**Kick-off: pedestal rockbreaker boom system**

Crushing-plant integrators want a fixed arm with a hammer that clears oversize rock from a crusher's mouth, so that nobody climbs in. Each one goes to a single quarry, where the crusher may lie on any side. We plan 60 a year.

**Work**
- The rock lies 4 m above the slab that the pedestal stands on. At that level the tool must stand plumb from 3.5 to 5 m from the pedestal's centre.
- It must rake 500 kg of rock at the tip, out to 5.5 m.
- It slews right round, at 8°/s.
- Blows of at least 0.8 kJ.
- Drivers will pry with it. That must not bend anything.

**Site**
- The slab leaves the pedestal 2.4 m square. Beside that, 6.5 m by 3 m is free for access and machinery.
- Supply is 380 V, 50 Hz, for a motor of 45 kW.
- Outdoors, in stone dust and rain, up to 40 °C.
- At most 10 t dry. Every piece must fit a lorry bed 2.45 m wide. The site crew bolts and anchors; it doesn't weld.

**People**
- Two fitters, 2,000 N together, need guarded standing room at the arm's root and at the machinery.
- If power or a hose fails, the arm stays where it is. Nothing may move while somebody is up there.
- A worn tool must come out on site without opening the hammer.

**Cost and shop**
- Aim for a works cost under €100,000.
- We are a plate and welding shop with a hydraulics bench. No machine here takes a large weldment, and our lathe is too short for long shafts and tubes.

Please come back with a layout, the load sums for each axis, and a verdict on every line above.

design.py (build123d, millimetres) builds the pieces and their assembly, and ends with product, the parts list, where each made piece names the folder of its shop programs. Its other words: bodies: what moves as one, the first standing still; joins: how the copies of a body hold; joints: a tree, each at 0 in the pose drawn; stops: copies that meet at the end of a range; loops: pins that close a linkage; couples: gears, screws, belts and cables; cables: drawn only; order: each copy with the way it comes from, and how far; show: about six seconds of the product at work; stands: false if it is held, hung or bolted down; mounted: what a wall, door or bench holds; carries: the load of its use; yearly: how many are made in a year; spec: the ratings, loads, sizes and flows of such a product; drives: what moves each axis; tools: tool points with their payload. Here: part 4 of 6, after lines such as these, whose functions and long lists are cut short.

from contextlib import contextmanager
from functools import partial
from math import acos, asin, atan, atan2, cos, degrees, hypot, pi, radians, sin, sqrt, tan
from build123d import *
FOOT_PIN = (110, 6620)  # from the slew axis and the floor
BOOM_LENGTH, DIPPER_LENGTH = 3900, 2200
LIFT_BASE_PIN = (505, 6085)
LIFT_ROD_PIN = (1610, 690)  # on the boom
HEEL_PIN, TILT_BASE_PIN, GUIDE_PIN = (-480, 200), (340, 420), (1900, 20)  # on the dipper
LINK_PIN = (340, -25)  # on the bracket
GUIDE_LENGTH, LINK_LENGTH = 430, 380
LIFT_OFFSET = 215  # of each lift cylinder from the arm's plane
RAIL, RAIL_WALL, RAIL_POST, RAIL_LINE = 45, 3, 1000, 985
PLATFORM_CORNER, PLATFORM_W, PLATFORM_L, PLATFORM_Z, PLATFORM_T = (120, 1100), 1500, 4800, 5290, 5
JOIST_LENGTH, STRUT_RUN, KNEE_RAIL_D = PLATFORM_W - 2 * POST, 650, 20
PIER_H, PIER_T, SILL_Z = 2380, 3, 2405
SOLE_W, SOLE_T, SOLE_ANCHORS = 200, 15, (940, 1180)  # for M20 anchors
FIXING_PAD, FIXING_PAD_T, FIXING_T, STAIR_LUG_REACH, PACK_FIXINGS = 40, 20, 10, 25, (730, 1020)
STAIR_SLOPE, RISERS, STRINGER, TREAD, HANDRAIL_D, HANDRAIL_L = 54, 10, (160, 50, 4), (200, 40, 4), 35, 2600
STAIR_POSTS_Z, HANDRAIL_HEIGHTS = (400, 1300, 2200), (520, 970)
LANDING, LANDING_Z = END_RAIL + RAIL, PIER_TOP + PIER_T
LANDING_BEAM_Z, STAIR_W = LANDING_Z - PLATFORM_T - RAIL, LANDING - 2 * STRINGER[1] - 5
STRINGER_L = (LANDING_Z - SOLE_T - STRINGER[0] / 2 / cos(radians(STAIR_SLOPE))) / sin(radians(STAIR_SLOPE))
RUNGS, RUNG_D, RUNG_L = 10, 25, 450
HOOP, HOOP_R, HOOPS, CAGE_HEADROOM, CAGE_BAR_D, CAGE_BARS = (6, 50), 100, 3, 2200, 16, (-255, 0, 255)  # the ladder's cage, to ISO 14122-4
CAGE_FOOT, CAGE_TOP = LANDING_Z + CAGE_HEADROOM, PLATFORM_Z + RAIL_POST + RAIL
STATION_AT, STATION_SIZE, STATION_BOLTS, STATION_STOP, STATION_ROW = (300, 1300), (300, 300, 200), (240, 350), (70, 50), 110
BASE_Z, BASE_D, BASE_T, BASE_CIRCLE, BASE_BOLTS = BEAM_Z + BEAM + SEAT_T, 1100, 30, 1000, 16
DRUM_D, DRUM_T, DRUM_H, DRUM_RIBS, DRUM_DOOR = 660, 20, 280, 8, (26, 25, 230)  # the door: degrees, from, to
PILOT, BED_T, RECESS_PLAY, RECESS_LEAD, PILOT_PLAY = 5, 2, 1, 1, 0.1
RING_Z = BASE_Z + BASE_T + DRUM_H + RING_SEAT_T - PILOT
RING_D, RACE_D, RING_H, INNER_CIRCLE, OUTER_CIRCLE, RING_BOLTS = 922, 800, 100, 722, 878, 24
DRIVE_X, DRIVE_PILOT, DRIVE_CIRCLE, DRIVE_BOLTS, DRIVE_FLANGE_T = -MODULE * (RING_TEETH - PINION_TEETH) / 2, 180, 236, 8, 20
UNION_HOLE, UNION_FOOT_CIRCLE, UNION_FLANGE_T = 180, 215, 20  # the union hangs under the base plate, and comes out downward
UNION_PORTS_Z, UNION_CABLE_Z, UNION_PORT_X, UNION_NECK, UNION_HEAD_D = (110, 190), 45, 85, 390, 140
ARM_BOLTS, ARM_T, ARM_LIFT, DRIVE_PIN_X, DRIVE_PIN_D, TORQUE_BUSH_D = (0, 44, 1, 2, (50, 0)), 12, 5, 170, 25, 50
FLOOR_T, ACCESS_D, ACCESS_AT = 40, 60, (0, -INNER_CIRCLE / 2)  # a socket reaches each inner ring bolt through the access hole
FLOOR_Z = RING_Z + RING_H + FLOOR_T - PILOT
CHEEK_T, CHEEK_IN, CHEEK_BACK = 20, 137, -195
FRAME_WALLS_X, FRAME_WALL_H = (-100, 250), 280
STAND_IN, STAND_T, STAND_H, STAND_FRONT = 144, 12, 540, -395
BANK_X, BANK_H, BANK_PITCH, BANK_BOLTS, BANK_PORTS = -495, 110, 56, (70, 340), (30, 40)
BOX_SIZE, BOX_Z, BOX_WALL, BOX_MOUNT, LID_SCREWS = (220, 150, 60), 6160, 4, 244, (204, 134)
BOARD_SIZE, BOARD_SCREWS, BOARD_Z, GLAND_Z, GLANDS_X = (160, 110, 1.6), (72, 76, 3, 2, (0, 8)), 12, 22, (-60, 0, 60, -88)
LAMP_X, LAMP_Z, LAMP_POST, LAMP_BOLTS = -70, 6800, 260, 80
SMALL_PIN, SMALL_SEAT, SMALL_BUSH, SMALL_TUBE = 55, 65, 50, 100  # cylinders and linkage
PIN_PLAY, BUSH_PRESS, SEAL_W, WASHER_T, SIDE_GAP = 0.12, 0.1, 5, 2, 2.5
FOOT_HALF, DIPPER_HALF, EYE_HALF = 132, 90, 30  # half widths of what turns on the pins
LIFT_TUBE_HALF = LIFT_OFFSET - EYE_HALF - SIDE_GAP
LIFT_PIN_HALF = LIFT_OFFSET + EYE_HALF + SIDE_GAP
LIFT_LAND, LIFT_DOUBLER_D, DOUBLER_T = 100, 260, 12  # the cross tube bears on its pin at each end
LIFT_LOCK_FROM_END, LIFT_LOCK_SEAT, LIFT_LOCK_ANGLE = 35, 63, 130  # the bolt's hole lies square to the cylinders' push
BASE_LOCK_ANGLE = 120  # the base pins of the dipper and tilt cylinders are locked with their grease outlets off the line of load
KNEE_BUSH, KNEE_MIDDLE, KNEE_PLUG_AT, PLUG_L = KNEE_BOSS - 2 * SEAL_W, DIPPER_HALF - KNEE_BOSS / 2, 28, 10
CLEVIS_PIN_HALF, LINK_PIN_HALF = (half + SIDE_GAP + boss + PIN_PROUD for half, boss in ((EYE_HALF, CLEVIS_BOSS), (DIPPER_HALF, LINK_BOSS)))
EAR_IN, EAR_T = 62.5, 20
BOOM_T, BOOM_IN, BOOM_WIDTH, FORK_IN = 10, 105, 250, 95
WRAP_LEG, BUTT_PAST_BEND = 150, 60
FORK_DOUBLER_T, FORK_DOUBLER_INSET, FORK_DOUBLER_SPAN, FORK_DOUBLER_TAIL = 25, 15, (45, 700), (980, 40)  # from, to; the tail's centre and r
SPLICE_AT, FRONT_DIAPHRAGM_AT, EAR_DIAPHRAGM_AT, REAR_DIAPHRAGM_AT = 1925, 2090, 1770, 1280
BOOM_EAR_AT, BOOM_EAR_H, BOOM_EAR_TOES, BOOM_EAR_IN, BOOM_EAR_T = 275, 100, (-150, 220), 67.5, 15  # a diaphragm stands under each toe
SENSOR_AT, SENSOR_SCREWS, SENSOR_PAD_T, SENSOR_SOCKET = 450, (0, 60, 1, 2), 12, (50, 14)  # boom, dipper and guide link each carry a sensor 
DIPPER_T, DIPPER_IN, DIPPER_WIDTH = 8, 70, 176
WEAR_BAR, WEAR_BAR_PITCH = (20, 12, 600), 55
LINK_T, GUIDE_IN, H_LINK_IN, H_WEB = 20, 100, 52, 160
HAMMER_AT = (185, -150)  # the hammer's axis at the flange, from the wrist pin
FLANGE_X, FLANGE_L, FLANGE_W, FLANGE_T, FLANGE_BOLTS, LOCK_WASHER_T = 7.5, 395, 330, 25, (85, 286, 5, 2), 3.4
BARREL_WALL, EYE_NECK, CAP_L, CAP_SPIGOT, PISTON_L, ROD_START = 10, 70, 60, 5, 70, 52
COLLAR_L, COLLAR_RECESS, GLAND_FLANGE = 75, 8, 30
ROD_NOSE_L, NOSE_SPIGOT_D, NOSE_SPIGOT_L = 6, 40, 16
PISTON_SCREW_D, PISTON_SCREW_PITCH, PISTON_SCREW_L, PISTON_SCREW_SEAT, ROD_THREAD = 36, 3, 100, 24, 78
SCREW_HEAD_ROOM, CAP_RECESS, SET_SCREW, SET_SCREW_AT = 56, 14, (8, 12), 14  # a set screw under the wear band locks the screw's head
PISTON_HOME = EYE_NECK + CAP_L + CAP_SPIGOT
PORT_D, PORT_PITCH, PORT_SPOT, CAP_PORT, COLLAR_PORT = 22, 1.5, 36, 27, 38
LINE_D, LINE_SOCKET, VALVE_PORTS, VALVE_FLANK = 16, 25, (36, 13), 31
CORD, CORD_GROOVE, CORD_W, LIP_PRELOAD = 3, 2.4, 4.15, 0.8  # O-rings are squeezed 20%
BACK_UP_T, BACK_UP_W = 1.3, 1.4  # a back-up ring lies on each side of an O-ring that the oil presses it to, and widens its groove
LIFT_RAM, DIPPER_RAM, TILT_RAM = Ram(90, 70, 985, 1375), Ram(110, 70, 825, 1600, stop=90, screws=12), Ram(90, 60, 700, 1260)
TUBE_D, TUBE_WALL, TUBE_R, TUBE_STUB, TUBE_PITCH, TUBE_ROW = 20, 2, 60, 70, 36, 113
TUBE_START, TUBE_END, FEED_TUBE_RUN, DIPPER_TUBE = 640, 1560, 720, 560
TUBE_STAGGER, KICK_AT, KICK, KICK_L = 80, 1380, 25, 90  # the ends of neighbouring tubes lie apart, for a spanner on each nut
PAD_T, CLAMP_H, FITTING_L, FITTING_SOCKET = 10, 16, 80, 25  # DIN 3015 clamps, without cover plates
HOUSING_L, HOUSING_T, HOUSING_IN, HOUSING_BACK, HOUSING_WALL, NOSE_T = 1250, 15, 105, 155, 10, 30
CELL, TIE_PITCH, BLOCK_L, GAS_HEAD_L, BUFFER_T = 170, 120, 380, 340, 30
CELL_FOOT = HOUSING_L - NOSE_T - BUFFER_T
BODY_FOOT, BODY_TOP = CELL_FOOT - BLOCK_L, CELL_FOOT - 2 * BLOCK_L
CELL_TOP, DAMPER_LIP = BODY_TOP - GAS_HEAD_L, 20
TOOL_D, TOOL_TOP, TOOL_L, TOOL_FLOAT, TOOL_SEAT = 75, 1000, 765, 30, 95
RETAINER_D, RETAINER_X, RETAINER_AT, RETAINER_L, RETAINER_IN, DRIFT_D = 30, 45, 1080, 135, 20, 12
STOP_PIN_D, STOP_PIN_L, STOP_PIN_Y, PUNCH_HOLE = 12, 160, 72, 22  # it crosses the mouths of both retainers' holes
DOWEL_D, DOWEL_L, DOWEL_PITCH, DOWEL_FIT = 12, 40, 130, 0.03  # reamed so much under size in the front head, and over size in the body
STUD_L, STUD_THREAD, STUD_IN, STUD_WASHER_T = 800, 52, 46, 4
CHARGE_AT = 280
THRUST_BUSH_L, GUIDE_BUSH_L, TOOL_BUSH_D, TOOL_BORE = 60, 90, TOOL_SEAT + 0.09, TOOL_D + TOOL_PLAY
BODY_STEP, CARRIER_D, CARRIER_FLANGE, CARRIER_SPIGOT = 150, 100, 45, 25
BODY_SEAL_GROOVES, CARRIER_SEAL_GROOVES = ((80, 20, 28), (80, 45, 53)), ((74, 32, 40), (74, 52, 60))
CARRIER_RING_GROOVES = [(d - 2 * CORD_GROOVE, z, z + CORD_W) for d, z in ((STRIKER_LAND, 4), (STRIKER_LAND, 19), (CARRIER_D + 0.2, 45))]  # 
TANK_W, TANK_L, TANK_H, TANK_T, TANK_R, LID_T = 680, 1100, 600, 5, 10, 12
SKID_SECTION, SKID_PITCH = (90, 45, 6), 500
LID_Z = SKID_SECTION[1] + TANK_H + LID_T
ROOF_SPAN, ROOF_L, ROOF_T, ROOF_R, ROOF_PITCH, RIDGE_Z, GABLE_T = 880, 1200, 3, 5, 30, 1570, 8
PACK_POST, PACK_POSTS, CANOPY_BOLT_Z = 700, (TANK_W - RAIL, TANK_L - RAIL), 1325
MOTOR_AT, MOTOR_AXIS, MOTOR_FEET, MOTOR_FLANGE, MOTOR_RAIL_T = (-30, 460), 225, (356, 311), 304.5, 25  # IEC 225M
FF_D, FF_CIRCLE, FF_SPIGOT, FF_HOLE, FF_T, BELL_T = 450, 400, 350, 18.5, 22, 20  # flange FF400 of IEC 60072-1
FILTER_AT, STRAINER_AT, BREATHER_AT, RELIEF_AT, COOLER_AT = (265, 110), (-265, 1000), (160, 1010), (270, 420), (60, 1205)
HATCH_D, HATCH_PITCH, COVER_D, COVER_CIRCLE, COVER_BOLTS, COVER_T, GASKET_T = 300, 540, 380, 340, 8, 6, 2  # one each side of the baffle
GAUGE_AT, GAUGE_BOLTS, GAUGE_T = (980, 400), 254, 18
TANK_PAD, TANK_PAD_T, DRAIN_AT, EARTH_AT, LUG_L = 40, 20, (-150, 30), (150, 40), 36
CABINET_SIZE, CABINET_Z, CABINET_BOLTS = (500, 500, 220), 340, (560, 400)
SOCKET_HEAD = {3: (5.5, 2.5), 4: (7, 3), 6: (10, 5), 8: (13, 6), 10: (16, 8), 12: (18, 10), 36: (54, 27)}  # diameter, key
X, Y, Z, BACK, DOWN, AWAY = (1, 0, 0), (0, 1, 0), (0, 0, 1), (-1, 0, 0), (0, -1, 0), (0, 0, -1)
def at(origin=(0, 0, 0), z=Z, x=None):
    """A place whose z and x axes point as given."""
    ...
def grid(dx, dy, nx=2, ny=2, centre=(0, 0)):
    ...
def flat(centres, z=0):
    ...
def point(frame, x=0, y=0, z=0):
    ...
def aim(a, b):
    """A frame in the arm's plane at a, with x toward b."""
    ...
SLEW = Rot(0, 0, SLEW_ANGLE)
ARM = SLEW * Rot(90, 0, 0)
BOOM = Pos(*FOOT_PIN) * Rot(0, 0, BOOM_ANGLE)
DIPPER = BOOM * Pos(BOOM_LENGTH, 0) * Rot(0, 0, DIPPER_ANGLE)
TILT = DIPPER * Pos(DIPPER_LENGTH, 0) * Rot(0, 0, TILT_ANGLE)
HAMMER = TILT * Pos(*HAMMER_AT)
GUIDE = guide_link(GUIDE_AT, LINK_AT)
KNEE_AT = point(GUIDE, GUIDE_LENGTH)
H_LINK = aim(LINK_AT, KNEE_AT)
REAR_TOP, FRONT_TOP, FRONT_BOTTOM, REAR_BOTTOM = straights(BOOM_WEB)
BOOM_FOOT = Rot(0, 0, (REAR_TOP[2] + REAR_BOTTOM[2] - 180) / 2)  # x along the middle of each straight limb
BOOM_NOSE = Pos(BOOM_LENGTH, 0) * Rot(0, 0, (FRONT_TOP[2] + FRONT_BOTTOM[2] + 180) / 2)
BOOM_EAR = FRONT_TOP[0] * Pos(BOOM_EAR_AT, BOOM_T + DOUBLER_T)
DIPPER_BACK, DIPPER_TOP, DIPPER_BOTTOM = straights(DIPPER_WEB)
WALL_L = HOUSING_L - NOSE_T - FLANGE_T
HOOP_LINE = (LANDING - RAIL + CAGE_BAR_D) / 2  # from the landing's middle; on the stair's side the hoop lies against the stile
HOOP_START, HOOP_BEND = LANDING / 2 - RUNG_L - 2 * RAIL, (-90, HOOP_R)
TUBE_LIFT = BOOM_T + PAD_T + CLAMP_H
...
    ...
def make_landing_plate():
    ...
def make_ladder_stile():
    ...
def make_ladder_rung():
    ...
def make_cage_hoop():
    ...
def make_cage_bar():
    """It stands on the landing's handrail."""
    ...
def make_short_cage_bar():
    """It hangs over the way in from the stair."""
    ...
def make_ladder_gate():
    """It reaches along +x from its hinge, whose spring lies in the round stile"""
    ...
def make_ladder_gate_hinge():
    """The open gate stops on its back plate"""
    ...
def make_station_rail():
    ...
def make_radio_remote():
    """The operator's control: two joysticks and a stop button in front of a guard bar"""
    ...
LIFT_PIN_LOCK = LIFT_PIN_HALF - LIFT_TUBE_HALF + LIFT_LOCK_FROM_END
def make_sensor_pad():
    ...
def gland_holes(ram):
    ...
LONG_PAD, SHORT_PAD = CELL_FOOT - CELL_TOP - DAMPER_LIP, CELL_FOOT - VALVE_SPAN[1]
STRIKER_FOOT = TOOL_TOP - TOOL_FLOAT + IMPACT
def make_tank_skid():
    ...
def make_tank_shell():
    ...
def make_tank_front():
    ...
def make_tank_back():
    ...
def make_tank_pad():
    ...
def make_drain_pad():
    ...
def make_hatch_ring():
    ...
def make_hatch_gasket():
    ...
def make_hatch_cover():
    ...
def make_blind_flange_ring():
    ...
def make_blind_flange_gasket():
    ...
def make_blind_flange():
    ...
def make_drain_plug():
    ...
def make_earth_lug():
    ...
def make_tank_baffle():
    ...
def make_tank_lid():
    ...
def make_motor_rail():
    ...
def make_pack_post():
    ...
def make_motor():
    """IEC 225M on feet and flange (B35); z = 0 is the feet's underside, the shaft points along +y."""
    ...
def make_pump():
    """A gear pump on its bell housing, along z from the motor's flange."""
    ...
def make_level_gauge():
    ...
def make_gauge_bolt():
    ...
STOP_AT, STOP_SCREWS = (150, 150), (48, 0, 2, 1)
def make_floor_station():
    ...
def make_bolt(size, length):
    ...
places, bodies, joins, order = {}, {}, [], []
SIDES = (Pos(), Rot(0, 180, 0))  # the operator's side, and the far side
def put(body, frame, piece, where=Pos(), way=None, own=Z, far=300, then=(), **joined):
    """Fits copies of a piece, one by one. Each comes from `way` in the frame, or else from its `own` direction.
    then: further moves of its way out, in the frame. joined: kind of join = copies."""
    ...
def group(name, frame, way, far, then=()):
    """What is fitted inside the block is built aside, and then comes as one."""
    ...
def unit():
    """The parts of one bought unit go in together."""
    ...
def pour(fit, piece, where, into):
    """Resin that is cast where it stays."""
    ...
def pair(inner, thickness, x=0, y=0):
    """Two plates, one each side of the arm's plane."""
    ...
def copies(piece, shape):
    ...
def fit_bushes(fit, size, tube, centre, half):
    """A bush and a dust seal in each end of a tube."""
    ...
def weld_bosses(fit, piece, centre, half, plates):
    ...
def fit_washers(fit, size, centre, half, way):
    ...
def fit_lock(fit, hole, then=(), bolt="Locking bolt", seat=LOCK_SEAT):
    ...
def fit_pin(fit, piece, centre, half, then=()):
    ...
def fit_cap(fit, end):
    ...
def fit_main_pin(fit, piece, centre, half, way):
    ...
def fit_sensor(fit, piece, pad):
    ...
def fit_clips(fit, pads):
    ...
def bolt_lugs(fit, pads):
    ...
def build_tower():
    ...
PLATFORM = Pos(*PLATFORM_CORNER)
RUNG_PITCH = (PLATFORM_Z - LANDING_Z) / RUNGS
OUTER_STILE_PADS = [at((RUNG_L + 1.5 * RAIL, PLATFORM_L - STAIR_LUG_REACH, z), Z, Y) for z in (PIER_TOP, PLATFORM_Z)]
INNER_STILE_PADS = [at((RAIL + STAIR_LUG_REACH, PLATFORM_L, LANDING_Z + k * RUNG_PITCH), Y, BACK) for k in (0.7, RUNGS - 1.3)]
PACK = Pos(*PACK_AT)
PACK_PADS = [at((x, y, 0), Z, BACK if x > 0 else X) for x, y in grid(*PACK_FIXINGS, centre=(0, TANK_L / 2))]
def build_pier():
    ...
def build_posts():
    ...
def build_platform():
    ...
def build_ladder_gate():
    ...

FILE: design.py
def build_stair():
    """The stair climbs along the pier's far end to a landing, and a caged ladder goes on to the platform."""
    frame = PLATFORM * Pos(RUNG_L + 2 * RAIL - LANDING / 2, PLATFORM_L + LANDING / 2)  # in the middle of the landing
    fit, half, line, slope = partial(put, "tower", frame), LANDING / 2, (LANDING - RAIL) / 2, radians(STAIR_SLOPE)
    with group("stair", frame, Y, 500):
        beams = []
        for k in range(4):
            beams.append(fit("Landing beam", Rot(0, 0, 90 * k) * at((-half, -line, LANDING_BEAM_Z + RAIL / 2), X), Z, far=100, weld=beams[-1:] + beams[:k == 3]))
        legs = [fit("Landing leg", Pos(x, line, SOLE_T), AWAY, weld=beam) for x, beam in ((-line, beams[3]), (line, beams[2]))]
        fit("Stair sole", Pos(0, line), AWAY, weld=legs)
        landing = fit("Landing plate", Pos(0, 0, LANDING_Z - PLATFORM_T), far=100, weld=beams)
        up, toe = (-cos(slope), 0, sin(slope)), half + STRINGER_L * cos(slope)
        outer = half - STRINGER[1] / 2
        inner = outer - STRINGER[1] - STAIR_W
        sole = fit("Stair sole", Pos(toe, 5) * Rot(0, 0, 90))
        stringers = [fit("Stair stringer", at((toe, y, SOLE_T), up, (sin(slope), 0, cos(slope))), (1, 0, 1), weld=[sole, held]) for y, held in ((inner, beams[1]), (outer, legs[1]))]
        rises = [k * LANDING_Z / RISERS for k in range(1, RISERS)]
        fit("Stair tread", [at((half + (LANDING_Z - z) / tan(slope) - 70, inner + STRINGER[1] / 2, z), Y) for z in rises], X, weld=stringers)
        feet = [Pos(toe - (z - SOLE_T - 50) / tan(slope), half, z) for z in STAIR_POSTS_Z]
        posts = fit("Rail post", [foot * Pos(0, RAIL / 2) for foot in feet], Y, weld=stringers[1])
        starts = [feet[0] * at((0, -HANDRAIL_D / 2, z), up, Y) * Pos(0, 0, -200) for z in HANDRAIL_HEIGHTS]
        handrails = fit("Stair rail", starts, DOWN, far=100, weld=posts)
        posts, top = fit("Rail post", flat([(-line, -line), (-line, line), (line - RAIL, line)], LANDING_Z), weld=landing), LANDING_Z + RAIL_POST + RAIL / 2
        rails = [fit("Platform end rail", at((-half, line, top), X), Z, weld=posts[1:])]
        rails.append(fit("Platform end rail", at((-line, -half, top), Y), Z, weld=[posts[0], rails[0]]))
        for turn, held in ((0, posts[1:]), (90, posts[:2])):
            fit("End knee rail", Rot(0, 0, turn) * at((-half, half + KNEE_RAIL_D / 2, LANDING_Z + RAIL_POST / 2), X), own=X, far=100, weld=held)
        stiles = fit("Ladder stile", [Pos(x, -line, LANDING_Z) for x in (line - RAIL - RUNG_L, line)], Y, far=100, weld=landing)
        steps = [PLATFORM_Z - RUNG_D / 2 - k * RUNG_PITCH for k in range(RUNGS)]
        fit("Ladder rung", [at((line - RAIL / 2 - RUNG_L, -line, z), X) for z in steps], Y, far=100, weld=stiles)
        levels = [z for _, z in grid(0, (CAGE_TOP - CAGE_FOOT - HOOP[1]) / (HOOPS - 1), 1, HOOPS, (0, (CAGE_FOOT + CAGE_TOP) / 2))]
        hoops = fit("Cage hoop", [at((HOOP_START, -HOOP_LINE, z), Z, BACK) for z in levels], far=CAGE_TOP - CAGE_FOOT + 100, weld=stiles)
        for rail, spots, way in zip(rails, ([(s, line) for s in CAGE_BARS], [(-line, s) for s in CAGE_BARS]), (DOWN, X)):
            fit("Cage bar", flat(spots, top + RAIL / 2), way, far=60, weld=[rail, *hoops])
        fit("Short cage bar", flat([(half - CAGE_BAR_D / 2, s) for s in CAGE_BARS], CAGE_FOOT), BACK, far=60, weld=hoops)
        for stile, pads in zip(stiles, (INNER_STILE_PADS, OUTER_STILE_PADS)):
            put("tower", PLATFORM, "Stair lug", [pad * Pos(0, 0, FIXING_PAD_T) for pad in pads], own=BACK, far=60, weld=stile)
    bolt_lugs(partial(put, "tower", PLATFORM), INNER_STILE_PADS + OUTER_STILE_PADS)
    for start, handrail in zip(starts, handrails):
        fit("Rail plug", [start * SIDES[1], start * Pos(0, 0, HANDRAIL_L)], far=20, press=handrail)


STATION = PLATFORM * at((STATION_AT[0], PLATFORM_L + PIER_T + TANK_PAD_T, STATION_AT[1]), Y, BACK)


def fit_enclosure(fit, piece, size, bolts, stop_at):
    case = fit(piece)
    fit("Mounting bolt", flat(grid(*bolts), 10), far=30)
    fit("Stop button", Pos(*stop_at, size[2]))
    fit("Lid screw", flat(grid(*STOP_SCREWS, stop_at), size[2] + 4), far=30)
    return case


def build_floor_station(wall):
    fit = partial(put, "tower", STATION)
    for place, panel in zip(flat(grid(0, STATION_BOLTS[1], 1, 2), -TANK_PAD_T), wall):
        fit("Station rail", place, weld=panel)
    case = fit_enclosure(fit, "Floor station", STATION_SIZE, STATION_BOLTS, STATION_STOP)
    fit("Radio remote", at((0, STATION_SIZE[1] / 2, STATION_ROW), Y), rests=case)


TANK_BACK = at((0, TANK_L, SKID_SECTION[1]), Y, BACK)
CABINET, EARTH = PACK * TANK_BACK * Pos(0, CABINET_Z, TANK_PAD_T), TANK_BACK * Pos(*EARTH_AT, TANK_PAD_T)


def build_power_pack():
    fit, foot = partial(put, "tower", PACK), SKID_SECTION[1]
    with group("tank", PACK, Z, 100, then=[(-60, 0, 0), (0, 0, 1100)]):
        shell_at = at((TANK_W / 2 - TANK_T, TANK_L / 2, foot + TANK_H), DOWN, AWAY)
        shell = fit("Tank shell", shell_at, Z)
        for side, pads in ((-1, PACK_PADS[:2]), (1, PACK_PADS[2:])):
            skid = fit("Tank skid", at((side * SKID_PITCH / 2, 0, foot), Y), AWAY, weld=shell)
            fit("Pack lug", [pad * Pos(0, 0, FIXING_PAD_T) for pad in pads], own=BACK, far=100, weld=skid)
        fit("Tank pad", [shell_at * hole * Pos(0, 0, -TANK_T - TANK_PAD_T) for hole in GAUGE_HOLES], own=AWAY, far=60, weld=shell)
        hatches, blind = [shell_at * hatch for hatch in HATCHES], shell_at * HEATER
        fit("Hatch ring", hatches, far=60, weld=shell)
        fit("Blind flange ring", blind, far=60, weld=shell)
        fit("Tank baffle", at((0, TANK_L / 2, foot), DOWN), Z, far=700, weld=shell)
        ends = [fit("Tank front", at((0, 15, foot), DOWN), weld=shell), fit("Tank back", at((0, TANK_L - TANK_T, foot), Y, BACK), weld=shell)]
        fit("Tank pad", [TANK_BACK * pad for pad in flat([*CABINET_PADS, EARTH_AT])], far=60, weld=ends[1])
        fit("Drain pad", TANK_BACK * Pos(*DRAIN_AT), far=60, weld=ends[1])
        lid = fit("Tank lid", Pos(0, 0, LID_Z - LID_T), weld=[shell, *ends])
        fit("Motor rail", flat(grid(MOTOR_FEET[0], 0, 2, 1, MOTOR_AT), LID_Z), weld=lid)
        posts = fit("Pack post", flat(grid(*PACK_POSTS, centre=(0, TANK_L / 2)), LID_Z), weld=lid)
        gables_at = [at((0, y, RIDGE_Z), DOWN) for y in (-TANK_PAD_T, TANK_L + TANK_PAD_T + GABLE_T)]
        post_tops = [at((x, TANK_L * (y > 0), CANOPY_BOLT_Z), Y if y > 0 else DOWN) for x, y in grid(*PACK_POSTS)]
        for top, post in zip(post_tops, posts):
            fit("Tank pad", top, far=60, weld=post)
        for ring, gasket, cover, holes in [*((hatch, "Hatch gasket", "Hatch cover", COVER_HOLES) for hatch in hatches), (blind, "Blind flange gasket", "Blind flange", HEATER_HOLES)]:
            fit(gasket, ring * Pos(0, 0, TANK_PAD_T), far=60)
            fit(cover, ring * Pos(0, 0, TANK_PAD_T + GASKET_T), far=60)
            fit("Mounting bolt", [ring * hole for hole in flat(holes, TANK_PAD_T + GASKET_T + COVER_T)], far=30)
        fit("Level gauge", shell_at * GAUGE)
        fit("Gauge bolt", [shell_at * hole * Pos(0, 0, GAUGE_T) for hole in GAUGE_HOLES], far=40)
        fit("Drain plug", TANK_BACK * Pos(*DRAIN_AT, TANK_PAD_T), far=30)
        fit("Earth lug", EARTH, far=30)
        fit("Pack bolt", EARTH * Pos(0, 0, 2), far=30)
    bolt_lugs(fit, PACK_PADS)
    motor = Pos(*MOTOR_AT, LID_Z + MOTOR_RAIL_T)
    with group("motor and pump", PACK, Z, 900):
        fit("Motor", motor)
        fit("Pump", flange := motor * at((0, MOTOR_FLANGE, MOTOR_AXIS), Y))
        fit("Flange bolt", [flange * hole for hole in flat(FF_HOLES, BELL_T)], far=70)
        fit("Flange nut", [flange * hole * SIDES[1] for hole in flat(FF_HOLES, -FF_T)], far=25)
    fit("Motor bolt", [motor * hole for hole in flat(grid(*MOTOR_FEET), 25)], far=48)
    for piece, spot in (("Return filter", FILTER_AT), ("Suction strainer", STRAINER_AT), ("Breather", BREATHER_AT), ("Relief block", RELIEF_AT), ("Oil cooler", COOLER_AT)):
        fit(piece, Pos(*spot, LID_Z), far=800)
        fit("Pack bolt", flat(LID_BOLTS[spot], LID_Z + 10), far=30)
    fit_enclosure(partial(put, "tower", CABINET), "Control cabinet", CABINET_SIZE, CABINET_BOLTS, STOP_AT)
    with group("canopy", PACK, Z, 600):  # it lifts off, for a hook to reach the motor
        ridge = fit("Ridge beam", at((0, -TANK_PAD_T, RIDGE_Z - RAIL), Y), Z)
        gables = [fit("Gable", place, way, weld=ridge) for place, way in zip(gables_at, (DOWN, Y))]
        roof = fit("Roof", at((0, TANK_L / 2, RIDGE_Z), DOWN) * Pos(-ROOF_SPAN / 2, -ROOF_SPAN / 2 * tan(radians(ROOF_PITCH))) * Rot(0, 0, ROOF_PITCH), Z, weld=gables)
        fit("Lifting eye", gables_at, Z, weld=roof)
    fit("Mounting bolt", [top * Pos(0, 0, TANK_PAD_T + GABLE_T) for top in post_tops], far=30)


UNION_GLAND = at((UNION_PORT_X, 0, BASE_Z + BASE_T + UNION_CABLE_Z), X)


def build_base():
    fit, turning, top = partial(put, "tower", SLEW), partial(put, "slewing frame", SLEW), BASE_Z + BASE_T
    with group("base", SLEW, Z, 1200):
        foot = fit("Base plate", Pos(0, 0, BASE_Z))
        drum = fit("Base drum", Pos(0, 0, top), weld=foot)
        seat = fit("Ring seat", Pos(0, 0, top + DRUM_H), weld=drum)
        fit("Base rib", [Rot(0, 0, (k + 0.5) * 360 / DRUM_RIBS) * at((DRUM_D / 2, 6, top), DOWN) for k in range(DRUM_RIBS)], own=X, weld=[foot, drum, seat])
        pour(fit, "Lower ring bed", Pos(0, 0, RING_Z - BED_T), seat)
    fit("Base bolt", flat(BASE_HOLES, top), far=70)
    with unit():
        fit("Union housing", Pos(0, 0, top), AWAY, far=900)
        turning("Union spindle", Pos(0, 0, top))
    fit("Cable gland", UNION_GLAND, far=400)
    fit("Union bolt", [hole * SIDES[1] for hole in flat(UNION_FOOT_HOLES, BASE_Z - UNION_FLANGE_T)], far=50)
    with unit():
        fit("Slewing ring inner", Pos(0, 0, RING_Z) * Rot(0, 0, 180), far=800)
        turning("Slewing ring outer", Pos(0, 0, RING_Z))
    fit("Ring bolt", flat(INNER_HOLES, RING_Z + RING_H - 20), far=130)


FOOT_CENTRE = Pos(*FOOT_PIN)
LIFT_BASES = [Pos(*LIFT_BASE_PIN) * side * Pos(0, 0, LIFT_OFFSET) for side in SIDES]
BANK = SLEW * Pos(BANK_X, 0, FLOOR_Z + STAND_H + STAND_T)
DRIVER_BOX = SLEW * at((STAND_FRONT - STAND_T, 0, BOX_Z), BACK, DOWN)
LAMP = SLEW * Pos(LAMP_X, -CHEEK_IN - CHEEK_T - RAIL / 2, LAMP_Z)


def build_slewing_frame():
    fit, plan = partial(put, "slewing frame", ARM), partial(put, "slewing frame", SLEW)
    with group("slewing frame", SLEW, Z, 800):
        floor = plan("Frame floor", Pos(0, 0, FLOOR_Z - FLOOR_T))
        cheeks = fit("Frame cheek", pair(CHEEK_IN, CHEEK_T), Y, weld=floor)
        drive_pin = plan("Drive pin", Pos(DRIVE_PIN_X, 0, FLOOR_Z), weld=floor)
        fit("Frame wall", [at((x, FLOOR_Z + FRAME_WALL_H / 2, 0), X, AWAY) for x in FRAME_WALLS_X], Y, far=800, weld=[floor, *cheeks])
        weld_bosses(fit, "Grey main boss", FOOT_CENTRE, FOOT_HALF, cheeks)
        for side, cheek, base in zip(SIDES, cheeks, LIFT_BASES):
            fit("Frame rib", side * at((6, FLOOR_Z, CHEEK_IN + CHEEK_T), BACK, Z), own=X, weld=[floor, cheek])
            fit("Grey clevis boss", base * SIDES[1] * Pos(0, 0, EYE_HALF + SIDE_GAP), own=AWAY, far=120, weld=cheek)
        for lug_at, base in zip(pair(LIFT_OFFSET + EAR_IN, EAR_T, *LIFT_BASE_PIN), LIFT_BASES):
            fit("Grey clevis boss", base * Pos(0, 0, EYE_HALF + SIDE_GAP), weld=fit("Lift lug", lug_at, Y, weld=floor))
        sides = fit("Stand side", pair(STAND_IN, STAND_T, STAND_FRONT, FLOOR_Z), Y, weld=floor)
        put("slewing frame", DRIVER_BOX, "Stand back", Pos(0, 0, -STAND_T), weld=sides)
        put("slewing frame", BANK, "Stand shelf", Pos(0, 0, -STAND_T), weld=sides)
        lamp = partial(put, "slewing frame", LAMP)
        lamp("Lamp pad", weld=lamp("Lamp post", Pos(0, 0, -LAMP_POST), DOWN, weld=cheeks[0]))
        pour(plan, "Upper ring bed", Pos(0, 0, RING_Z + RING_H), floor)
    for x, y in OUTER_HOLES:
        plan("Outer ring bolt", at((x, y, RING_Z + 10), AWAY), far=135, then=[(0.7 * x, 0.7 * y, 0)])
    arm = plan("Torque arm", Pos(0, 0, FLOOR_Z + ARM_LIFT), far=900)
    plan("Mounting bolt", flat(UNION_TOP_HOLES, FLOOR_Z + ARM_LIFT + ARM_T), far=60)
    plan("Torque bush", Pos(DRIVE_PIN_X, 0, FLOOR_Z + ARM_LIFT), far=60, press=[arm, drive_pin])
    plan("Access plug", Pos(*ACCESS_AT, FLOOR_Z), far=40, press=floor)
    with unit():
        plan("Slew drive", Pos(DRIVE_X, 0, FLOOR_Z), far=1000)
        put("pinion", SLEW, "Slew pinion", Pos(DRIVE_X, 0, FLOOR_Z))
    plan("Motor bolt", [Pos(DRIVE_X, 0) * hole for hole in flat(DRIVE_HOLES, FLOOR_Z + DRIVE_FLANGE_T)], far=60)
    bank, box = partial(put, "slewing frame", BANK), partial(put, "slewing frame", DRIVER_BOX)
    bank("Valve bank")
    bank("Mounting bolt", flat(grid(*BANK_BOLTS), 15), far=30)
    box("Driver box")
    box("Box screw", flat(grid(BOX_MOUNT, 0, 2, 1), BOX_WALL), far=100)
    box("Driver board", Pos(0, 0, BOARD_Z))
    box("Board screw", flat(grid(*BOARD_SCREWS), BOARD_Z + BOARD_SIZE[2]), far=100)
    box("Driver box lid", Pos(0, 0, BOX_SIZE[2]))
    box("Lid screw", flat(grid(*LID_SCREWS), BOX_SIZE[2] + BOX_WALL))
    lamp("Floodlight", Pos(0, 0, 8))
    lamp("Lamp bolt", flat(grid(LAMP_BOLTS, 0, 2, 1), 12), far=16)


def backing(run, start, inner):
    """A backing angle in the corner between a flange and the web at z = inner."""
    return run[0] * at((start, 0, inner), X, DOWN if inner > 0 else Z)


def fit_clamped(fit, half, clamps, lay):
    """Lower halves, then the tubes that lay() fits, upper halves and bolts."""
    lower = [fit(half, clamp * Pos(0, 0, PAD_T + CLAMP_H) * Rot(0, 180, 0), own=AWAY, far=60) for clamp in clamps]
    lay(lower)
    fit(half, [clamp * Pos(0, 0, PAD_T + CLAMP_H) for clamp in clamps], far=60)
    fit("Clamp bolt", [clamp * Pos(0, 0, PAD_T + 2 * CLAMP_H) for clamp in clamps], far=60)


def boom_tube(piece, z):
    """A tube on the boom's top: its own frame, then the places of its inlet and outlet."""
    start = REAR_TOP[0] * Pos(TUBE_START + TUBE_STAGGER * (piece == "Hammer tube"), TUBE_LIFT + TUBE_R + TUBE_STUB, z) * Rot(0, 0, -90)
    end = {"Feed tube": REAR_TOP[0] * Pos(TUBE_START + TUBE_R + FEED_TUBE_RUN, TUBE_LIFT, z), "Boom tube": FRONT_TOP[0] * Pos(TUBE_END, TUBE_LIFT, z),
           "Hammer tube": FRONT_TOP[0] * Pos(KICK_AT, TUBE_LIFT + TUBE_R, z) * Rot(0, 0, KICK) * Pos(KICK_L, -TUBE_R)}[piece]
    return start, start * at(z=BACK), end * at(z=X)


TUBES_ACROSS = {"Boom tube": TUBE_ROW - TUBE_PITCH / 2, "Hammer tube": TUBE_ROW + TUBE_PITCH / 2, "Feed tube": TUBE_PITCH}  # to the tilt cylinder, the hammer and the dipper's cylinder
DIPPER_CLAMPS = [DIPPER_TOP[0] * Pos(900, -75) * side * Pos(0, 0, DIPPER_IN + BOOM_T) for side in SIDES]
DIPPER_TUBE_ENDS = [[clamp * at((way[0] * DIPPER_TUBE / 2, TUBE_PITCH / 2, PAD_T + CLAMP_H), way) for way in (BACK, X)] for clamp in DIPPER_CLAMPS]
BOOM_EAR_PIN, LIFT_CENTRE = BOOM_EAR * Pos(0, BOOM_EAR_H) * Rot(0, 0, BASE_LOCK_ANGLE), Pos(*LIFT_ROD_PIN) * Rot(0, 0, LIFT_LOCK_ANGLE)
TILT_BASE_CENTRE = Pos(*TILT_BASE_PIN) * Rot(0, 0, BASE_LOCK_ANGLE)
BOOM_SENSOR = BOOM_FOOT * at((SENSOR_AT, 0, -BOOM_IN - BOOM_T), AWAY)
DIPPER_SENSOR, GUIDE_SENSOR = DIPPER_TOP[0] * at((130, -110, -DIPPER_IN - BOOM_T), AWAY), at((GUIDE_LENGTH / 2, 0, -GUIDE_IN - LINK_T), AWAY)
BOOM_CLIPS = [place * at((0, 0, -BOOM_IN - BOOM_T), AWAY) for place in (BOOM_FOOT * Pos(1100, 90), Pos(1630, 900), BOOM_NOSE * Pos(-1500, 60), *(BOOM_NOSE * Pos(x, 0, -FORK_DOUBLER_T) for x in (-930, -400)))]
DIPPER_CLIPS = [DIPPER_TOP[0] * at((s, -32, -DIPPER_IN - BOOM_T), AWAY, BACK) for s in (450, 900, 1350)]

def build_boom():
    fit = partial(put, "boom", ARM * BOOM)
    with group("boom", ARM * BOOM * BOOM_FOOT, X, 1000):
        bottom = [fit("Boom rear bottom", FRONT_BOTTOM[0] * Pos(FRONT_BOTTOM[1] - BUTT_PAST_BEND, 0), DOWN)]
        bottom.append(fit("Boom front bottom", FRONT_BOTTOM[0] * at(z=Y), DOWN, weld=bottom[0]))
        webs = []
        for k, (sign, inward) in enumerate(((1, AWAY), (-1, Z))):
            with group(f"boom web {k + 1}", ARM, (0, 0, sign), 400):
                rear = fit("Boom rear side", pair(BOOM_IN, BOOM_T)[k])
                strip = fit("Splice strip", BOOM_NOSE * at((-SPLICE_AT, -200, sign * (BOOM_IN - 3)), Y), inward, weld=rear)
                front = fit("Boom front side", pair(BOOM_IN, BOOM_T)[k], (0, 0, sign), weld=[rear, strip])
                fork = fit("Boom fork", pair(FORK_IN, CHEEK_T)[k], inward, weld=front)
                for run, start, side in ((REAR_TOP, 160, rear), (REAR_BOTTOM, 50, rear), (FRONT_TOP, 550, front), (FRONT_BOTTOM, 600, front)):
                    fit("Backing angle", backing(run, start, sign * BOOM_IN), inward, weld=side)
            joins.extend([[rear, bottom[0], "weld"], [front, bottom[1], "weld"], [fork, bottom[1], "weld"]])
            webs.append((rear, front, fork))
        rears, fronts, forks = map(list, zip(*webs))
        for (piece, (frame, _, _, x, _)), held in zip(BOOM_PLATES.items(), (rears, rears, fronts, forks)):
            fit(piece, frame * at((x, 0, 0), X, AWAY), own=Y, far=600, weld=held)
        top = [fit("Boom rear top", REAR_TOP[0] * Pos(WRAP_LEG, 0), Y, weld=rears)]
        top.append(fit("Boom front top", FRONT_TOP[0] * at((FRONT_TOP[1], 0, 0), Y, BACK), weld=[top[0], *fronts, *forks]))
        fit("Boom foot wrap", REAR_BOTTOM[0] * Pos(REAR_BOTTOM[1] - WRAP_LEG, 0), weld=[top[0], bottom[0], *rears])
        foot = fit("Foot tube", Pos(0, 0, -FOOT_HALF), weld=rears)
        cross_tube = fit("Lift cross tube", LIFT_CENTRE * Pos(0, 0, -LIFT_TUBE_HALF), far=400, weld=rears)
        for side, rear in zip(SIDES, rears):
            fit("Lift doubler", LIFT_CENTRE * side * Pos(0, 0, BOOM_IN + BOOM_T), weld=[rear, cross_tube])
        bosses = weld_bosses(fit, "Main boss", Pos(BOOM_LENGTH, 0), DIPPER_HALF, forks)
        for place, way, *held in zip(pair(FORK_IN + CHEEK_T, FORK_DOUBLER_T), (Z, AWAY), forks, fronts, bosses):
            fork_doubler = fit("Fork doubler", BOOM_NOSE * place, way, weld=held)
        doubler = fit("Ear doubler", BOOM_EAR * at((0, -DOUBLER_T, 0), Y), weld=top[1])
        ears = fit("Boom ear", [BOOM_EAR * ear for ear in pair(BOOM_EAR_IN, BOOM_EAR_T)], own=Y, weld=doubler)
        weld_bosses(fit, "Clevis boss", BOOM_EAR_PIN, EYE_HALF, ears)
        fit("Sensor pad", BOOM_SENSOR, weld=rears[1])
        for pad, held in zip(BOOM_CLIPS, (rears[1], rears[1], fronts[1], fork_doubler, fork_doubler)):
            fit("Clamp pad", pad, weld=held)
        stations = [(REAR_TOP, 900, top[0]), (REAR_TOP, 1330, top[0]), (FRONT_TOP, 620, top[1]), (FRONT_TOP, 1300, top[1])]
        rows = [("Single clamp half", side, TUBE_PITCH / 2, stations[:2], ["Feed tube"]) for side in (1, -1)]
        rows += [("Twin clamp half", side, TUBE_ROW, stations, ["Boom tube", "Hammer tube"]) for side in (1, -1)]
        clamps = [[run[0] * at((s, BOOM_T, side * z), Y, (-side, 0, 0)) for run, s, _ in stops] for _, side, z, stops, _ in rows]
        for row in clamps:
            for clamp, (*_, flange) in zip(row, stations):
                fit("Clamp pad", clamp, weld=flange)
        fit_bushes(fit, "Main", foot, Pos(), FOOT_HALF)
        for row, (half, side, _, _, pieces) in zip(clamps, rows):
            def lay(halves):
                for piece in pieces:
                    start, *ends = boom_tube(piece, side * TUBES_ACROSS[piece])
                    tube = fit(piece, start, Y, far=25, then=[(0, 300, 0) if piece == "Feed tube" else (0, 0, 400 * side)], clamp=halves)
                    fit("Hose fitting", ends, far=60, crimp=tube)  # by a nut and cutting ring
            fit_clamped(fit, half, row, lay)
        fit_sensor(fit, "Inclinometer", BOOM_SENSOR)
        fit_clips(fit, BOOM_CLIPS)
    fit_main_pin(partial(put, "slewing frame", ARM), "Foot pin", FOOT_CENTRE, FOOT_HALF, BACK)


def build_dipper():
    fit = partial(put, "dipper", ARM * DIPPER)
    with group("dipper", ARM * BOOM * BOOM_NOSE, X, 800):
        bottom, sides = fit("Dipper bottom", DIPPER_BOTTOM[0] * Pos(WRAP_LEG, 0), DOWN), []
        for k, (sign, inward) in enumerate(((1, AWAY), (-1, Z))):
            with group(f"dipper web {k + 1}", ARM, (0, 0, sign), 400):
                sides.append(fit("Dipper side", pair(DIPPER_IN, BOOM_T)[k]))
                fit("Backing angle", [backing(run, start, sign * DIPPER_IN) for run, start in ((DIPPER_TOP, 170), (DIPPER_BOTTOM, 620))], inward, weld=sides[-1])
            joins.append([sides[-1], bottom, "weld"])
        for piece, (frame, _, _, x, _) in DIPPER_PLATES.items():
            fit(piece, at((x, 0, 0), X, AWAY), Y, far=600, weld=sides)
        top = fit("Dipper top", DIPPER_TOP[0] * Pos(WRAP_LEG, 0), Y, weld=sides)
        heel = fit("Dipper heel wrap", DIPPER_BOTTOM[0] * Pos(DIPPER_BOTTOM[1] - WRAP_LEG, 0), weld=[top, bottom, *sides])
        fit("Dipper nose wrap", DIPPER_TOP[0] * Pos(DIPPER_TOP[1] - WRAP_LEG, 0), weld=[top, bottom, *sides])
        fit("Wear bar", [DIPPER_BOTTOM[0] * at((80, DIPPER_T + WEAR_BAR[1] / 2, z), X, Z) for z in (-WEAR_BAR_PITCH, 0, WEAR_BAR_PITCH)], DOWN, weld=bottom)
        pivots = [("Elbow tube", "Main", Pos()), ("Link tube", "Small", Pos(*GUIDE_PIN)), ("Link tube", "Small", Pos(DIPPER_LENGTH, 0))]
        tubes = [fit(piece, centre * Pos(0, 0, -DIPPER_HALF), weld=sides) for piece, _, centre in pivots]
        ears = [fit("Heel plate", ear, way, weld=[heel, top]) for ear, way in zip(pair(EAR_IN, EAR_T), (Z, AWAY))]
        for centre in (Pos(*HEEL_PIN), TILT_BASE_CENTRE):
            weld_bosses(fit, "Clevis boss", centre, EYE_HALF, ears)
        clamps = [[middle * Pos(x, 0) for x in (-200, 200)] for middle in DIPPER_CLAMPS]
        for row, side in zip(clamps, sides):
            fit("Clamp pad", row, weld=side)
        fit("Sensor pad", DIPPER_SENSOR, weld=sides[1])
        fit("Clamp pad", DIPPER_CLIPS, weld=sides[1])
        fit_sensor(fit, "Inclinometer", DIPPER_SENSOR)
        fit_clips(fit, DIPPER_CLIPS)
        for tube, (_, size, centre) in zip(tubes, pivots):
            fit_bushes(fit, size, tube, centre, DIPPER_HALF)
        for row, ends, way in zip(clamps, DIPPER_TUBE_ENDS, (Z, AWAY)):
            fit_clamped(fit, "Single clamp half", row, lambda halves: fit("Hose fitting", ends, far=60, crimp=fit("Dipper tube", ends[0] * SIDES[1], way, clamp=halves)))
    fit_main_pin(partial(put, "boom", ARM * BOOM), "Elbow pin", Pos(BOOM_LENGTH, 0), DIPPER_HALF, X)


# name: base pin, rod pin, what the barrel turns on, what the rod pushes, sizes, place across the arm
LIFT_PINS = (Vector(*LIFT_BASE_PIN), point(BOOM, *LIFT_ROD_PIN))
CYLINDERS = {"near lift": (*LIFT_PINS, "slewing frame", "boom", LIFT_RAM, LIFT_OFFSET),
             "far lift": (*LIFT_PINS, "slewing frame", "boom", LIFT_RAM, -LIFT_OFFSET),
             "dipper": (point(BOOM * BOOM_EAR_PIN), point(DIPPER, *HEEL_PIN), "boom", "dipper", DIPPER_RAM, 0),
             "tilt": (point(DIPPER, *TILT_BASE_PIN), KNEE_AT, "dipper", "guide links", TILT_RAM, 0)}
cylinder_parts = {}


def cylinder_frame(name):
    """x runs from the base pin to the rod pin, and the ports face +y."""
    base, end, *_, across = CYLINDERS[name]
    return ARM * Pos(0, 0, across) * aim(base, end) * Rot(180 * bool(across), 0, 0)


def build_cylinder(name):
    base, end, _, _, ram, across = CYLINDERS[name]
    frame, length, kind, head, out = cylinder_frame(name), (end - base).length, name.split()[-1].title(), ram.head, ram.head + 300
    fixed, moving, along = partial(put, f"{name} barrel", frame), partial(put, f"{name} rod", frame), lambda x: at((x, 0, 0), X)
    own = lambda *rams: lambda piece: f"{kind} {piece[0].lower()}{piece[1:]}" if ram in rams else piece  # the others take the lift cylinder's
    by_bore, by_rod, by_both = own(DIPPER_RAM), own(TILT_RAM), own(DIPPER_RAM, TILT_RAM)
    piston_x = PISTON_HOME + length - ram.closed

    def fit_eye(fit, centre, held):
        eye = fit("Cylinder eye", centre * Pos(0, 0, -EYE_HALF), own=BACK, weld=held)
        fit("Small bush", centre * Pos(0, 0, -SMALL_BUSH / 2), press=eye)
        fit("Small dust seal", [centre * side * Pos(0, 0, SMALL_BUSH / 2) for side in SIDES], press=eye)

    with group(f"{name} cylinder", frame, Y, 130, then=[(700, 0, 0), (0, 0, -2 * across)] if across else [(0, 400, 0)]):
        cap = fixed(by_bore("Cylinder cap"), along(EYE_NECK))
        barrel = fixed(f"{kind} barrel", along(EYE_NECK + CAP_L), weld=cap)
        fixed(by_bore("Head collar"), along(head), weld=barrel)
        fit_eye(fixed, Pos(), cap)
        with group(f"{name} rod", frame, X, out):
            rod = moving(f"{kind} rod", along(piston_x + ROD_START))
            fit_eye(moving, Pos(length, 0) * Rot(0, 0, 180), rod)
            moving(by_rod("Rod nose"), along(piston_x + ROD_START - ROD_NOSE_L), BACK, far=30)
            with group(f"{name} gland", frame, BACK, out):
                gland = fixed(by_both("Gland"), along(head))
                fixed(by_rod("Guide ring"), along(head + ram.guide_groove[1] + 0.3), BACK, far=110, snap=gland)
                for piece, groove in (("Rod seal", ram.rod_seal_groove), ("Wiper", ram.wiper_groove)):
                    fixed(by_rod(piece), along(head + groove[1] + 0.3), X, far=110)
                fixed(by_bore("Gland back-up ring"), along(head + ram.gland_groove[2] - BACK_UP_T), BACK, far=100)
                fixed(by_bore("Gland O-ring"), along(head + ram.gland_groove[1] + CORD_W / 2), BACK, far=100)
            with group(f"{name} piston", frame, BACK, 300):
                piston = moving(by_both("Piston"), along(piston_x))
                moving(by_rod("Piston back-up ring"), [along(piston_x + z) for z in (ram.rod_groove[1], ram.rod_groove[2] - BACK_UP_T)], X, far=30)
                moving(by_rod("Piston O-ring"), along(piston_x + sum(ram.rod_groove[1:]) / 2), X, far=30)
            moving("Piston screw", at((piston_x + PISTON_SCREW_SEAT, 0, 0), BACK), far=120)
            moving("Piston set screw", along(piston_x) * at((-SOCKET_HEAD[PISTON_SCREW_D][0] / 2 - SET_SCREW[1], 0, SET_SCREW_AT), BACK), far=40)
            moving(by_bore("Piston seal"), along(piston_x + ram.seal_groove[1] + 0.3), BACK, far=100)
            moving(by_bore("Wear band"), along(piston_x + ram.band_groove[1] + 0.3), BACK, far=100, snap=piston)
        fixed("Gland screw", [along(head) * hole for hole in flat(gland_holes(ram), COLLAR_L + GLAND_FLANGE)], far=70)
        ports = (EYE_NECK + CAP_PORT, head + COLLAR_PORT)
        with group(f"{name} line", frame, Y, 200):
            line = fixed(f"{kind} line", at((ports[0] + LINE_SOCKET, ram.line_r, 0), X))
            fixed("Holding valve" if across else "Low-set holding valve", at((ports[0], ram.cap_seat, 0), Y), BACK, crimp=line)  # a nut draws a cutting ring into the tube
            fixed("Banjo", at((ports[1], ram.collar_seat, 0), Y), X, crimp=line)
        for piece, x in zip(("Cap banjo bolt", "Head banjo bolt"), ports):
            fixed(piece, at((x, ram.banjo_top, 0), Y), far=80)
    cylinder_parts[name] = [barrel, piston]


def pin_clevis(body, frame, centre, way, then=()):
    fit = partial(put, body, frame)
    fit_washers(fit, "Small", centre, EYE_HALF, way)
    fit_pin(fit, "Clevis pin", centre, CLEVIS_PIN_HALF, then)


def hang_lift_cylinders():
    for name, base in zip(("near lift", "far lift"), LIFT_BASES):
        build_cylinder(name)
        pin_clevis("slewing frame", ARM, base, (1, -0.3, 0), then=[(0, 150, 0), (450, 0, 0)])
    fit, centre = partial(put, "boom", ARM * BOOM), LIFT_CENTRE
    fit_washers(fit, "Small", centre, LIFT_TUBE_HALF + WASHER_T - SIDE_GAP, Y)
    fit("Lift pin", centre * Pos(0, 0, -LIFT_PIN_HALF), far=2 * LIFT_PIN_HALF + 50)
    fit_lock(fit, centre * Pos(0, 0, LIFT_PIN_LOCK - LIFT_PIN_HALF), bolt="Lift locking bolt", seat=LIFT_LOCK_SEAT)
    ends = [centre * end * Pos(0, 0, LIFT_PIN_HALF) for end in (Pos(), at(z=AWAY))]
    fit("Grease nipple", ends, far=30)
    for end in ends:
        fit_cap(fit, end)


def build_linkage():
    bracket, link, guide = partial(put, "hammer", ARM * TILT), partial(put, "H-link", ARM * H_LINK), partial(put, "guide links", ARM * GUIDE)
    with group("bracket", ARM * TILT, DOWN, 400):
        base = bracket("Bracket plate", at((*HAMMER_AT, 0), Y))
        cheeks = bracket("Bracket cheek", pair(GUIDE_IN, LINK_T), Y, weld=base)
        for centre in (Pos(), Pos(*LINK_PIN)):
            weld_bosses(bracket, "Link boss", centre, DIPPER_HALF, cheeks)
    fit_washers(bracket, "Small", Pos(), DIPPER_HALF, BACK)
    fit_pin(bracket, "Link pin", Pos(), LINK_PIN_HALF)
    with group("H-link", ARM * TILT, (1, 1, 0), 400):
        web = link("H-link web", at((LINK_LENGTH / 2, -LINK_T / 2, 0), Y))
        sides = [link("H-link side", side, way, weld=web) for side, way in zip(pair(H_LINK_IN, LINK_T), (Z, AWAY))]
        tube = link("Link tube", Pos(0, 0, -DIPPER_HALF), weld=sides)
        bosses = weld_bosses(link, "Knee boss", Pos(LINK_LENGTH, 0), EYE_HALF, sides)
        fit_bushes(link, "Small", tube, Pos(), DIPPER_HALF)
        for side, boss in zip(SIDES, bosses):
            middle = Pos(LINK_LENGTH, 0) * side * Pos(0, 0, KNEE_MIDDLE)
            link("Knee bush", middle * Pos(0, 0, -KNEE_BUSH / 2), press=boss)
            link("Small dust seal", [middle * end * Pos(0, 0, KNEE_BUSH / 2) for end in SIDES], far=30, press=boss)
    fit_washers(bracket, "Small", Pos(*LINK_PIN), DIPPER_HALF, X)
    fit_pin(bracket, "Link pin", Pos(*LINK_PIN), LINK_PIN_HALF)
    build_cylinder("tilt")
    pin_clevis("dipper", ARM * DIPPER, TILT_BASE_CENTRE, Y)
    centres = (Pos(), Pos(GUIDE_LENGTH, 0))
    for k, (side, way) in enumerate(zip(SIDES, (Z, AWAY))):
        with group(f"guide link {k + 1}", ARM, way, 300):
            strap = guide("Guide link", pair(GUIDE_IN, LINK_T)[k])
            guide("Link boss", [centre * Rot(0, 0, 90) * side * Pos(0, 0, DIPPER_HALF + SIDE_GAP) for centre in centres], weld=strap)
            if way == AWAY:
                guide("Black sensor pad", GUIDE_SENSOR, weld=strap)
                fit_sensor(guide, "Inclinometer", GUIDE_SENSOR)
    fit_washers(guide, "Small", centres[1], EYE_HALF, X)
    for centre, way, piece in zip(centres, (BACK, X), ("Guide pin", "Knee pin")):
        fit_washers(guide, "Small", centre, DIPPER_HALF, way)
        fit_pin(guide, piece, centre * Rot(0, 0, 90), LINK_PIN_HALF)
        fit_cap(guide, centre * Rot(0, 0, 90) * Pos(0, 0, LINK_PIN_HALF))


def build_hammer():
    frame, down_to = ARM * HAMMER, lambda depth, x=0, z=0: at((x, -depth, z), Y)
    fit, foot = partial(put, "hammer", frame), HOUSING_L - NOSE_T
    with group("hammer", frame, DOWN, 300):
        front = fit("Housing front", at((HOUSING_IN, -FLANGE_T - WALL_L / 2, 0), X))
        sides = [fit("Housing side", side, way, weld=front) for side, way in zip(pair(HOUSING_IN, HOUSING_T), (Z, AWAY))]
        back = fit("Housing back", at((-HOUSING_BACK, -FLANGE_T, 0), AWAY, DOWN), BACK, weld=sides)
        flange = fit("Housing flange", down_to(FLANGE_T), weld=[front, back, *sides])
        nose = fit("Nose plate", down_to(HOUSING_L), DOWN, weld=[front, back, *sides])
        for side, wall in zip(SIDES, sides):
            ribs = [Pos(FLANGE_X + x, -FLANGE_T) * side * at((HOUSING_WALL / 2, 0, HOUSING_IN + HOUSING_T), BACK, Z) for x, _ in grid(FLANGE_BOLTS[0], 0, 2, 1)]
            fit("Housing rib", ribs, own=X, weld=[wall, flange])
            fit("Nose guard", side * Pos(0, -foot, HOUSING_IN + HOUSING_T), weld=[wall, nose])
        fit("Bottom damper", down_to(foot), far=1300)
        fit("Back pad", at((-CELL / 2, SHORT_PAD / 2 - CELL_FOOT, 0), BACK, Z), Y, far=1300)
        for piece, way, across in (("Front pad", X, Z), ("Side pad", Z, X), ("Side pad", AWAY, BACK)):
            fit(piece, at(Vector(way) * CELL / 2 + Vector(0, LONG_PAD / 2 - CELL_FOOT), way, across), Y, far=1300)
        with group("cell", frame, Y, 1900):
            head = fit("Front head", down_to(CELL_FOOT))
            fit("Thrust bush", down_to(TOOL_TOP + THRUST_BUSH_L), DOWN, press=head)
            fit("Tool bush", down_to(CELL_FOOT), DOWN, press=head)
            put("tool", frame, "Moil point", down_to(TOOL_TOP), DOWN)
            fit("Retaining pin", [down_to(CELL_FOOT) * hole * Pos(0, 0, 0.3 - RETAINER_IN - RETAINER_L) for hole in RETAINER_HOLES])
            fit("Stop pin", down_to(CELL_FOOT) * STOP_PIN_HOLE * Pos(0, 0, (STOP_PIN_L - CELL) / 2), press=head)
            fit("Dowel", [down_to(BODY_FOOT + DOWEL_L / 2) * hole for hole in flat(DOWEL_HOLES)], far=60, press=head)
            fit("Hammer body", down_to(BODY_FOOT))
            for _, start, _ in BODY_SEAL_GROOVES[::-1]:
                fit("Nose seal", down_to(BODY_FOOT - start - 0.3), far=400)
            put("striker", frame, "Striker", down_to(STRIKER_FOOT), far=600)
            with group("seal carrier", frame, Y, 200):
                fit("Seal carrier", carrier := down_to(BODY_TOP + CARRIER_SPIGOT))
                (_, _, oil_side), (_, gas_side, _) = CARRIER_SEAL_GROOVES  # each seal's lips face what it holds
                fit("Tail seal", [carrier * Pos(0, 0, oil_side - 0.3) * SIDES[1], carrier * Pos(0, 0, gas_side + 0.3)], Y, far=80)
                for piece, groove, way in reversed([*zip(("Carrier oil ring", "Carrier oil ring", "Carrier gas ring"), CARRIER_RING_GROOVES, (DOWN, DOWN, Y))]):
                    fit(piece, carrier * Pos(0, 0, sum(groove[1:]) / 2), way, far=60)
            fit("Gas head", down_to(BODY_TOP))
            fit("Through bolt", [down_to(BODY_FOOT + STUD_IN - STUD_L) * hole for hole in flat(TIE_HOLES)], far=850)
            fit("Through bolt washer", [down_to(CELL_TOP) * hole for hole in flat(TIE_HOLES)], far=60)
            fit("Through bolt nut", [down_to(CELL_TOP) * hole for hole in flat(TIE_HOLES, STUD_WASHER_T)], far=60)
            fit("Hammer valve", down_to(BODY_FOOT), BACK)
            fit("Valve screw", [down_to(BODY_FOOT) * hole * Pos(0, 0, 42) for hole in VALVE_HOLES], far=90)
        fit("Top damper", down_to(CELL_TOP + DAMPER_LIP))
        fit("Grease nipple", down_to(CELL_FOOT) * TOOL_NIPPLE, far=60)
        fit("Charging valve", down_to(BODY_TOP) * CHARGE_PORT, far=60)
        fit("Access plug", at((HOUSING_IN + HOUSING_WALL, -CHARGE_AT, 0), X), far=40, press=front)
    for hole in flat(FLANGE_HOLES):
        fit("Lock washer", seat := down_to(FLANGE_T) * hole * SIDES[1], far=60)
        fit("Hammer bolt", seat * Pos(0, 0, LOCK_WASHER_T), far=60)


build_tower()
build_pier()
build_posts()
build_platform()
build_stair()
build_ladder_gate()
build_power_pack()
build_base()
build_slewing_frame()
build_boom()
hang_lift_cylinders()
build_dipper()
build_cylinder("dipper")
pin_clevis("boom", ARM * BOOM, BOOM_EAR_PIN, Y)
pin_clevis("dipper", ARM * DIPPER, Pos(*HEEL_PIN), Y)
build_linkage()
build_hammer()

if __name__ == "__main__":
    assembly = Compound(children=[
        *copies("Tower foot", make_tower_foot()),  # Tower foot
        *copies("Tower leg", make_tower_leg()),  # Tower leg
        *copies("Tower rib", make_tower_rib()),  # Tower rib
        *copies("Tower brace", make_tower_brace()),  # Tower brace
        *copies("Tower cap", make_tower_cap()),  # Tower cap
        *copies("Deck beam", make_deck_beam()),  # Deck beam
        *copies("Deck nogging", make_deck_nogging()),  # Deck nogging
        *copies("Deck strap", make_deck_strap()),  # Deck strap
        *copies("Deck side edge", make_deck_side_edge()),  # Deck side edge
        *copies("Deck front edge", make_deck_front_edge()),  # Deck front edge
        *copies("Deck plate", make_deck_plate()),  # Deck plate
        *copies("Deck seat", make_deck_seat()),  # Deck seat
        *copies("Rail post", make_rail_post()),  # Rail post
        *copies("Side rail", make_side_rail()),  # Side rail
        *copies("Rail rod", make_rail_rod()),  # Rail rod
        *copies("Front rail", make_front_rail()),  # Front rail
        *copies("Gate foot", make_gate_foot()),  # Gate foot
        *copies("Gate pivot", make_gate_pivot()),  # Gate pivot
        *copies("Gate lug", make_gate_lug()),  # Gate lug
        *copies("Gate stile", make_gate_stile()),  # Gate stile
        *copies("Gate rail", make_gate_rail()),  # Gate rail
        *copies("Gate rod", make_gate_rod()),  # Gate rod
        *copies("Drop bolt", make_drop_bolt()),  # Drop bolt
        *copies("Drop bolt collar", make_drop_bolt_collar()),  # Drop bolt collar
        *copies("Platform sole", make_platform_sole()),  # Platform sole
        *copies("Pier post", make_pier_post()),  # Pier post
        *copies("Post seat", make_post_seat()),  # Post seat
        *copies("Post flange", make_post_flange()),  # Post flange
        *copies("Post bolt", make_bolt(12, 30)),  # Post bolt
        *copies("Fixing pad", make_fixing_pad()),  # Fixing pad
        *copies("Pad bolt", make_bolt(12, 25)),  # Pad bolt
        *copies("Platform post", make_platform_post()),  # Platform post
        *copies("Pier end sill", make_pier_end_sill()),  # Pier end sill
        *copies("Pier side sill", make_pier_side_sill()),  # Pier side sill
        *copies("Pier top", make_pier_top()),  # Pier top
        *copies("Pier side", make_pier_side()),  # Pier side
        *copies("Pier door side", make_pier_door_side()),  # Pier door side
        *copies("Pier door", make_pier_door()),  # Pier door
        *copies("Pier end", make_pier_end()),  # Pier end
        *copies("Platform stringer", make_platform_stringer()),  # Platform stringer
        *copies("Platform joist", make_platform_joist()),  # Platform joist
        *copies("Platform strut", make_platform_strut()),  # Platform strut
        *copies("Platform runner", make_platform_runner()),  # Platform runner
        *copies("Platform plate", make_platform_plate()),  # Platform plate
        *copies("Platform rail", make_platform_rail()),  # Platform rail
        *copies("Platform knee rail", make_platform_knee_rail()),  # Platform knee rail
        *copies("Platform end rail", make_platform_end_rail()),  # Platform end rail
        *copies("End knee rail", make_end_knee_rail()),  # End knee rail
        *copies("Stair sole", make_stair_sole()),  # Stair sole
        *copies("Landing leg", make_landing_leg()),  # Landing leg
        *copies("Landing beam", make_landing_beam()),  # Landing beam
        *copies("Landing plate", make_landing_plate()),  # Landing plate
        *copies("Stair stringer", make_stair_stringer()),  # Stair stringer
        *copies("Stair tread", make_stair_tread()),  # Stair tread
        *copies("Stair rail", make_stair_rail()),  # Stair rail
        *copies("Ladder stile", make_ladder_stile()),  # Ladder stile
        *copies("Ladder rung", make_ladder_rung()),  # Ladder rung
        *copies("Cage hoop", make_cage_hoop()),  # Cage hoop
        *copies("Cage bar", make_cage_bar()),  # Cage bar
        *copies("Short cage bar", make_short_cage_bar()),  # Short cage bar
        *copies("Stair lug", make_stair_lug()),  # Stair lug
        *copies("Ladder gate hinge", make_ladder_gate_hinge()),  # Ladder gate hinge
        *copies("Ladder gate", make_ladder_gate()),  # Ladder gate
        *copies("Gate switch", make_gate_switch()),  # Gate switch
        *copies("Grey sensor pad", make_sensor_pad()),  # Grey sensor pad
        *copies("Rail plug", make_rail_plug()),  # Rail plug
        *copies("Station rail", make_station_rail()),  # Station rail
        *copies("Floor station", make_floor_station()),  # Floor station
        *copies("Radio remote", make_radio_remote()),  # Radio remote
        *copies("Tank skid", make_tank_skid()),  # Tank skid
        *copies("Pack lug", make_pack_lug()),  # Pack lug
        *copies("Tank shell", make_tank_shell()),  # Tank shell
        *copies("Tank pad", make_tank_pad()),  # Tank pad
        *copies("Tank baffle", make_tank_baffle()),  # Tank baffle
        *copies("Tank front", make_tank_front()),  # Tank front
        *copies("Tank back", make_tank_back()),  # Tank back
        *copies("Drain pad", make_drain_pad()),  # Drain pad
        *copies("Tank lid", make_tank_lid()),  # Tank lid
        *copies("Motor rail", make_motor_rail()),  # Motor rail
        *copies("Pack post", make_pack_post()),  # Pack post
        *copies("Hatch ring", make_hatch_ring()),  # Hatch ring
        *copies("Hatch gasket", make_hatch_gasket()),  # Hatch gasket
        *copies("Hatch cover", make_hatch_cover()),  # Hatch cover
        *copies("Blind flange ring", make_blind_flange_ring()),  # Blind flange ring
        *copies("Blind flange gasket", make_blind_flange_gasket()),  # Blind flange gasket
        *copies("Blind flange", make_blind_flange()),  # Blind flange
        *copies("Level gauge", make_level_gauge()),  # Level gauge
        *copies("Gauge bolt", make_gauge_bolt()),  # Gauge bolt
        *copies("Drain plug", make_drain_plug()),  # Drain plug
        *copies("Earth lug", make_earth_lug()),  # Earth lug
        *copies("Pack bolt", make_bolt(10, 20)),  # Pack bolt
        *copies("Motor", make_motor()),  # Motor
        *copies("Pump", make_pump()),  # Pump
        *copies("Flange bolt", make_bolt(16, 65)),  # Flange bolt
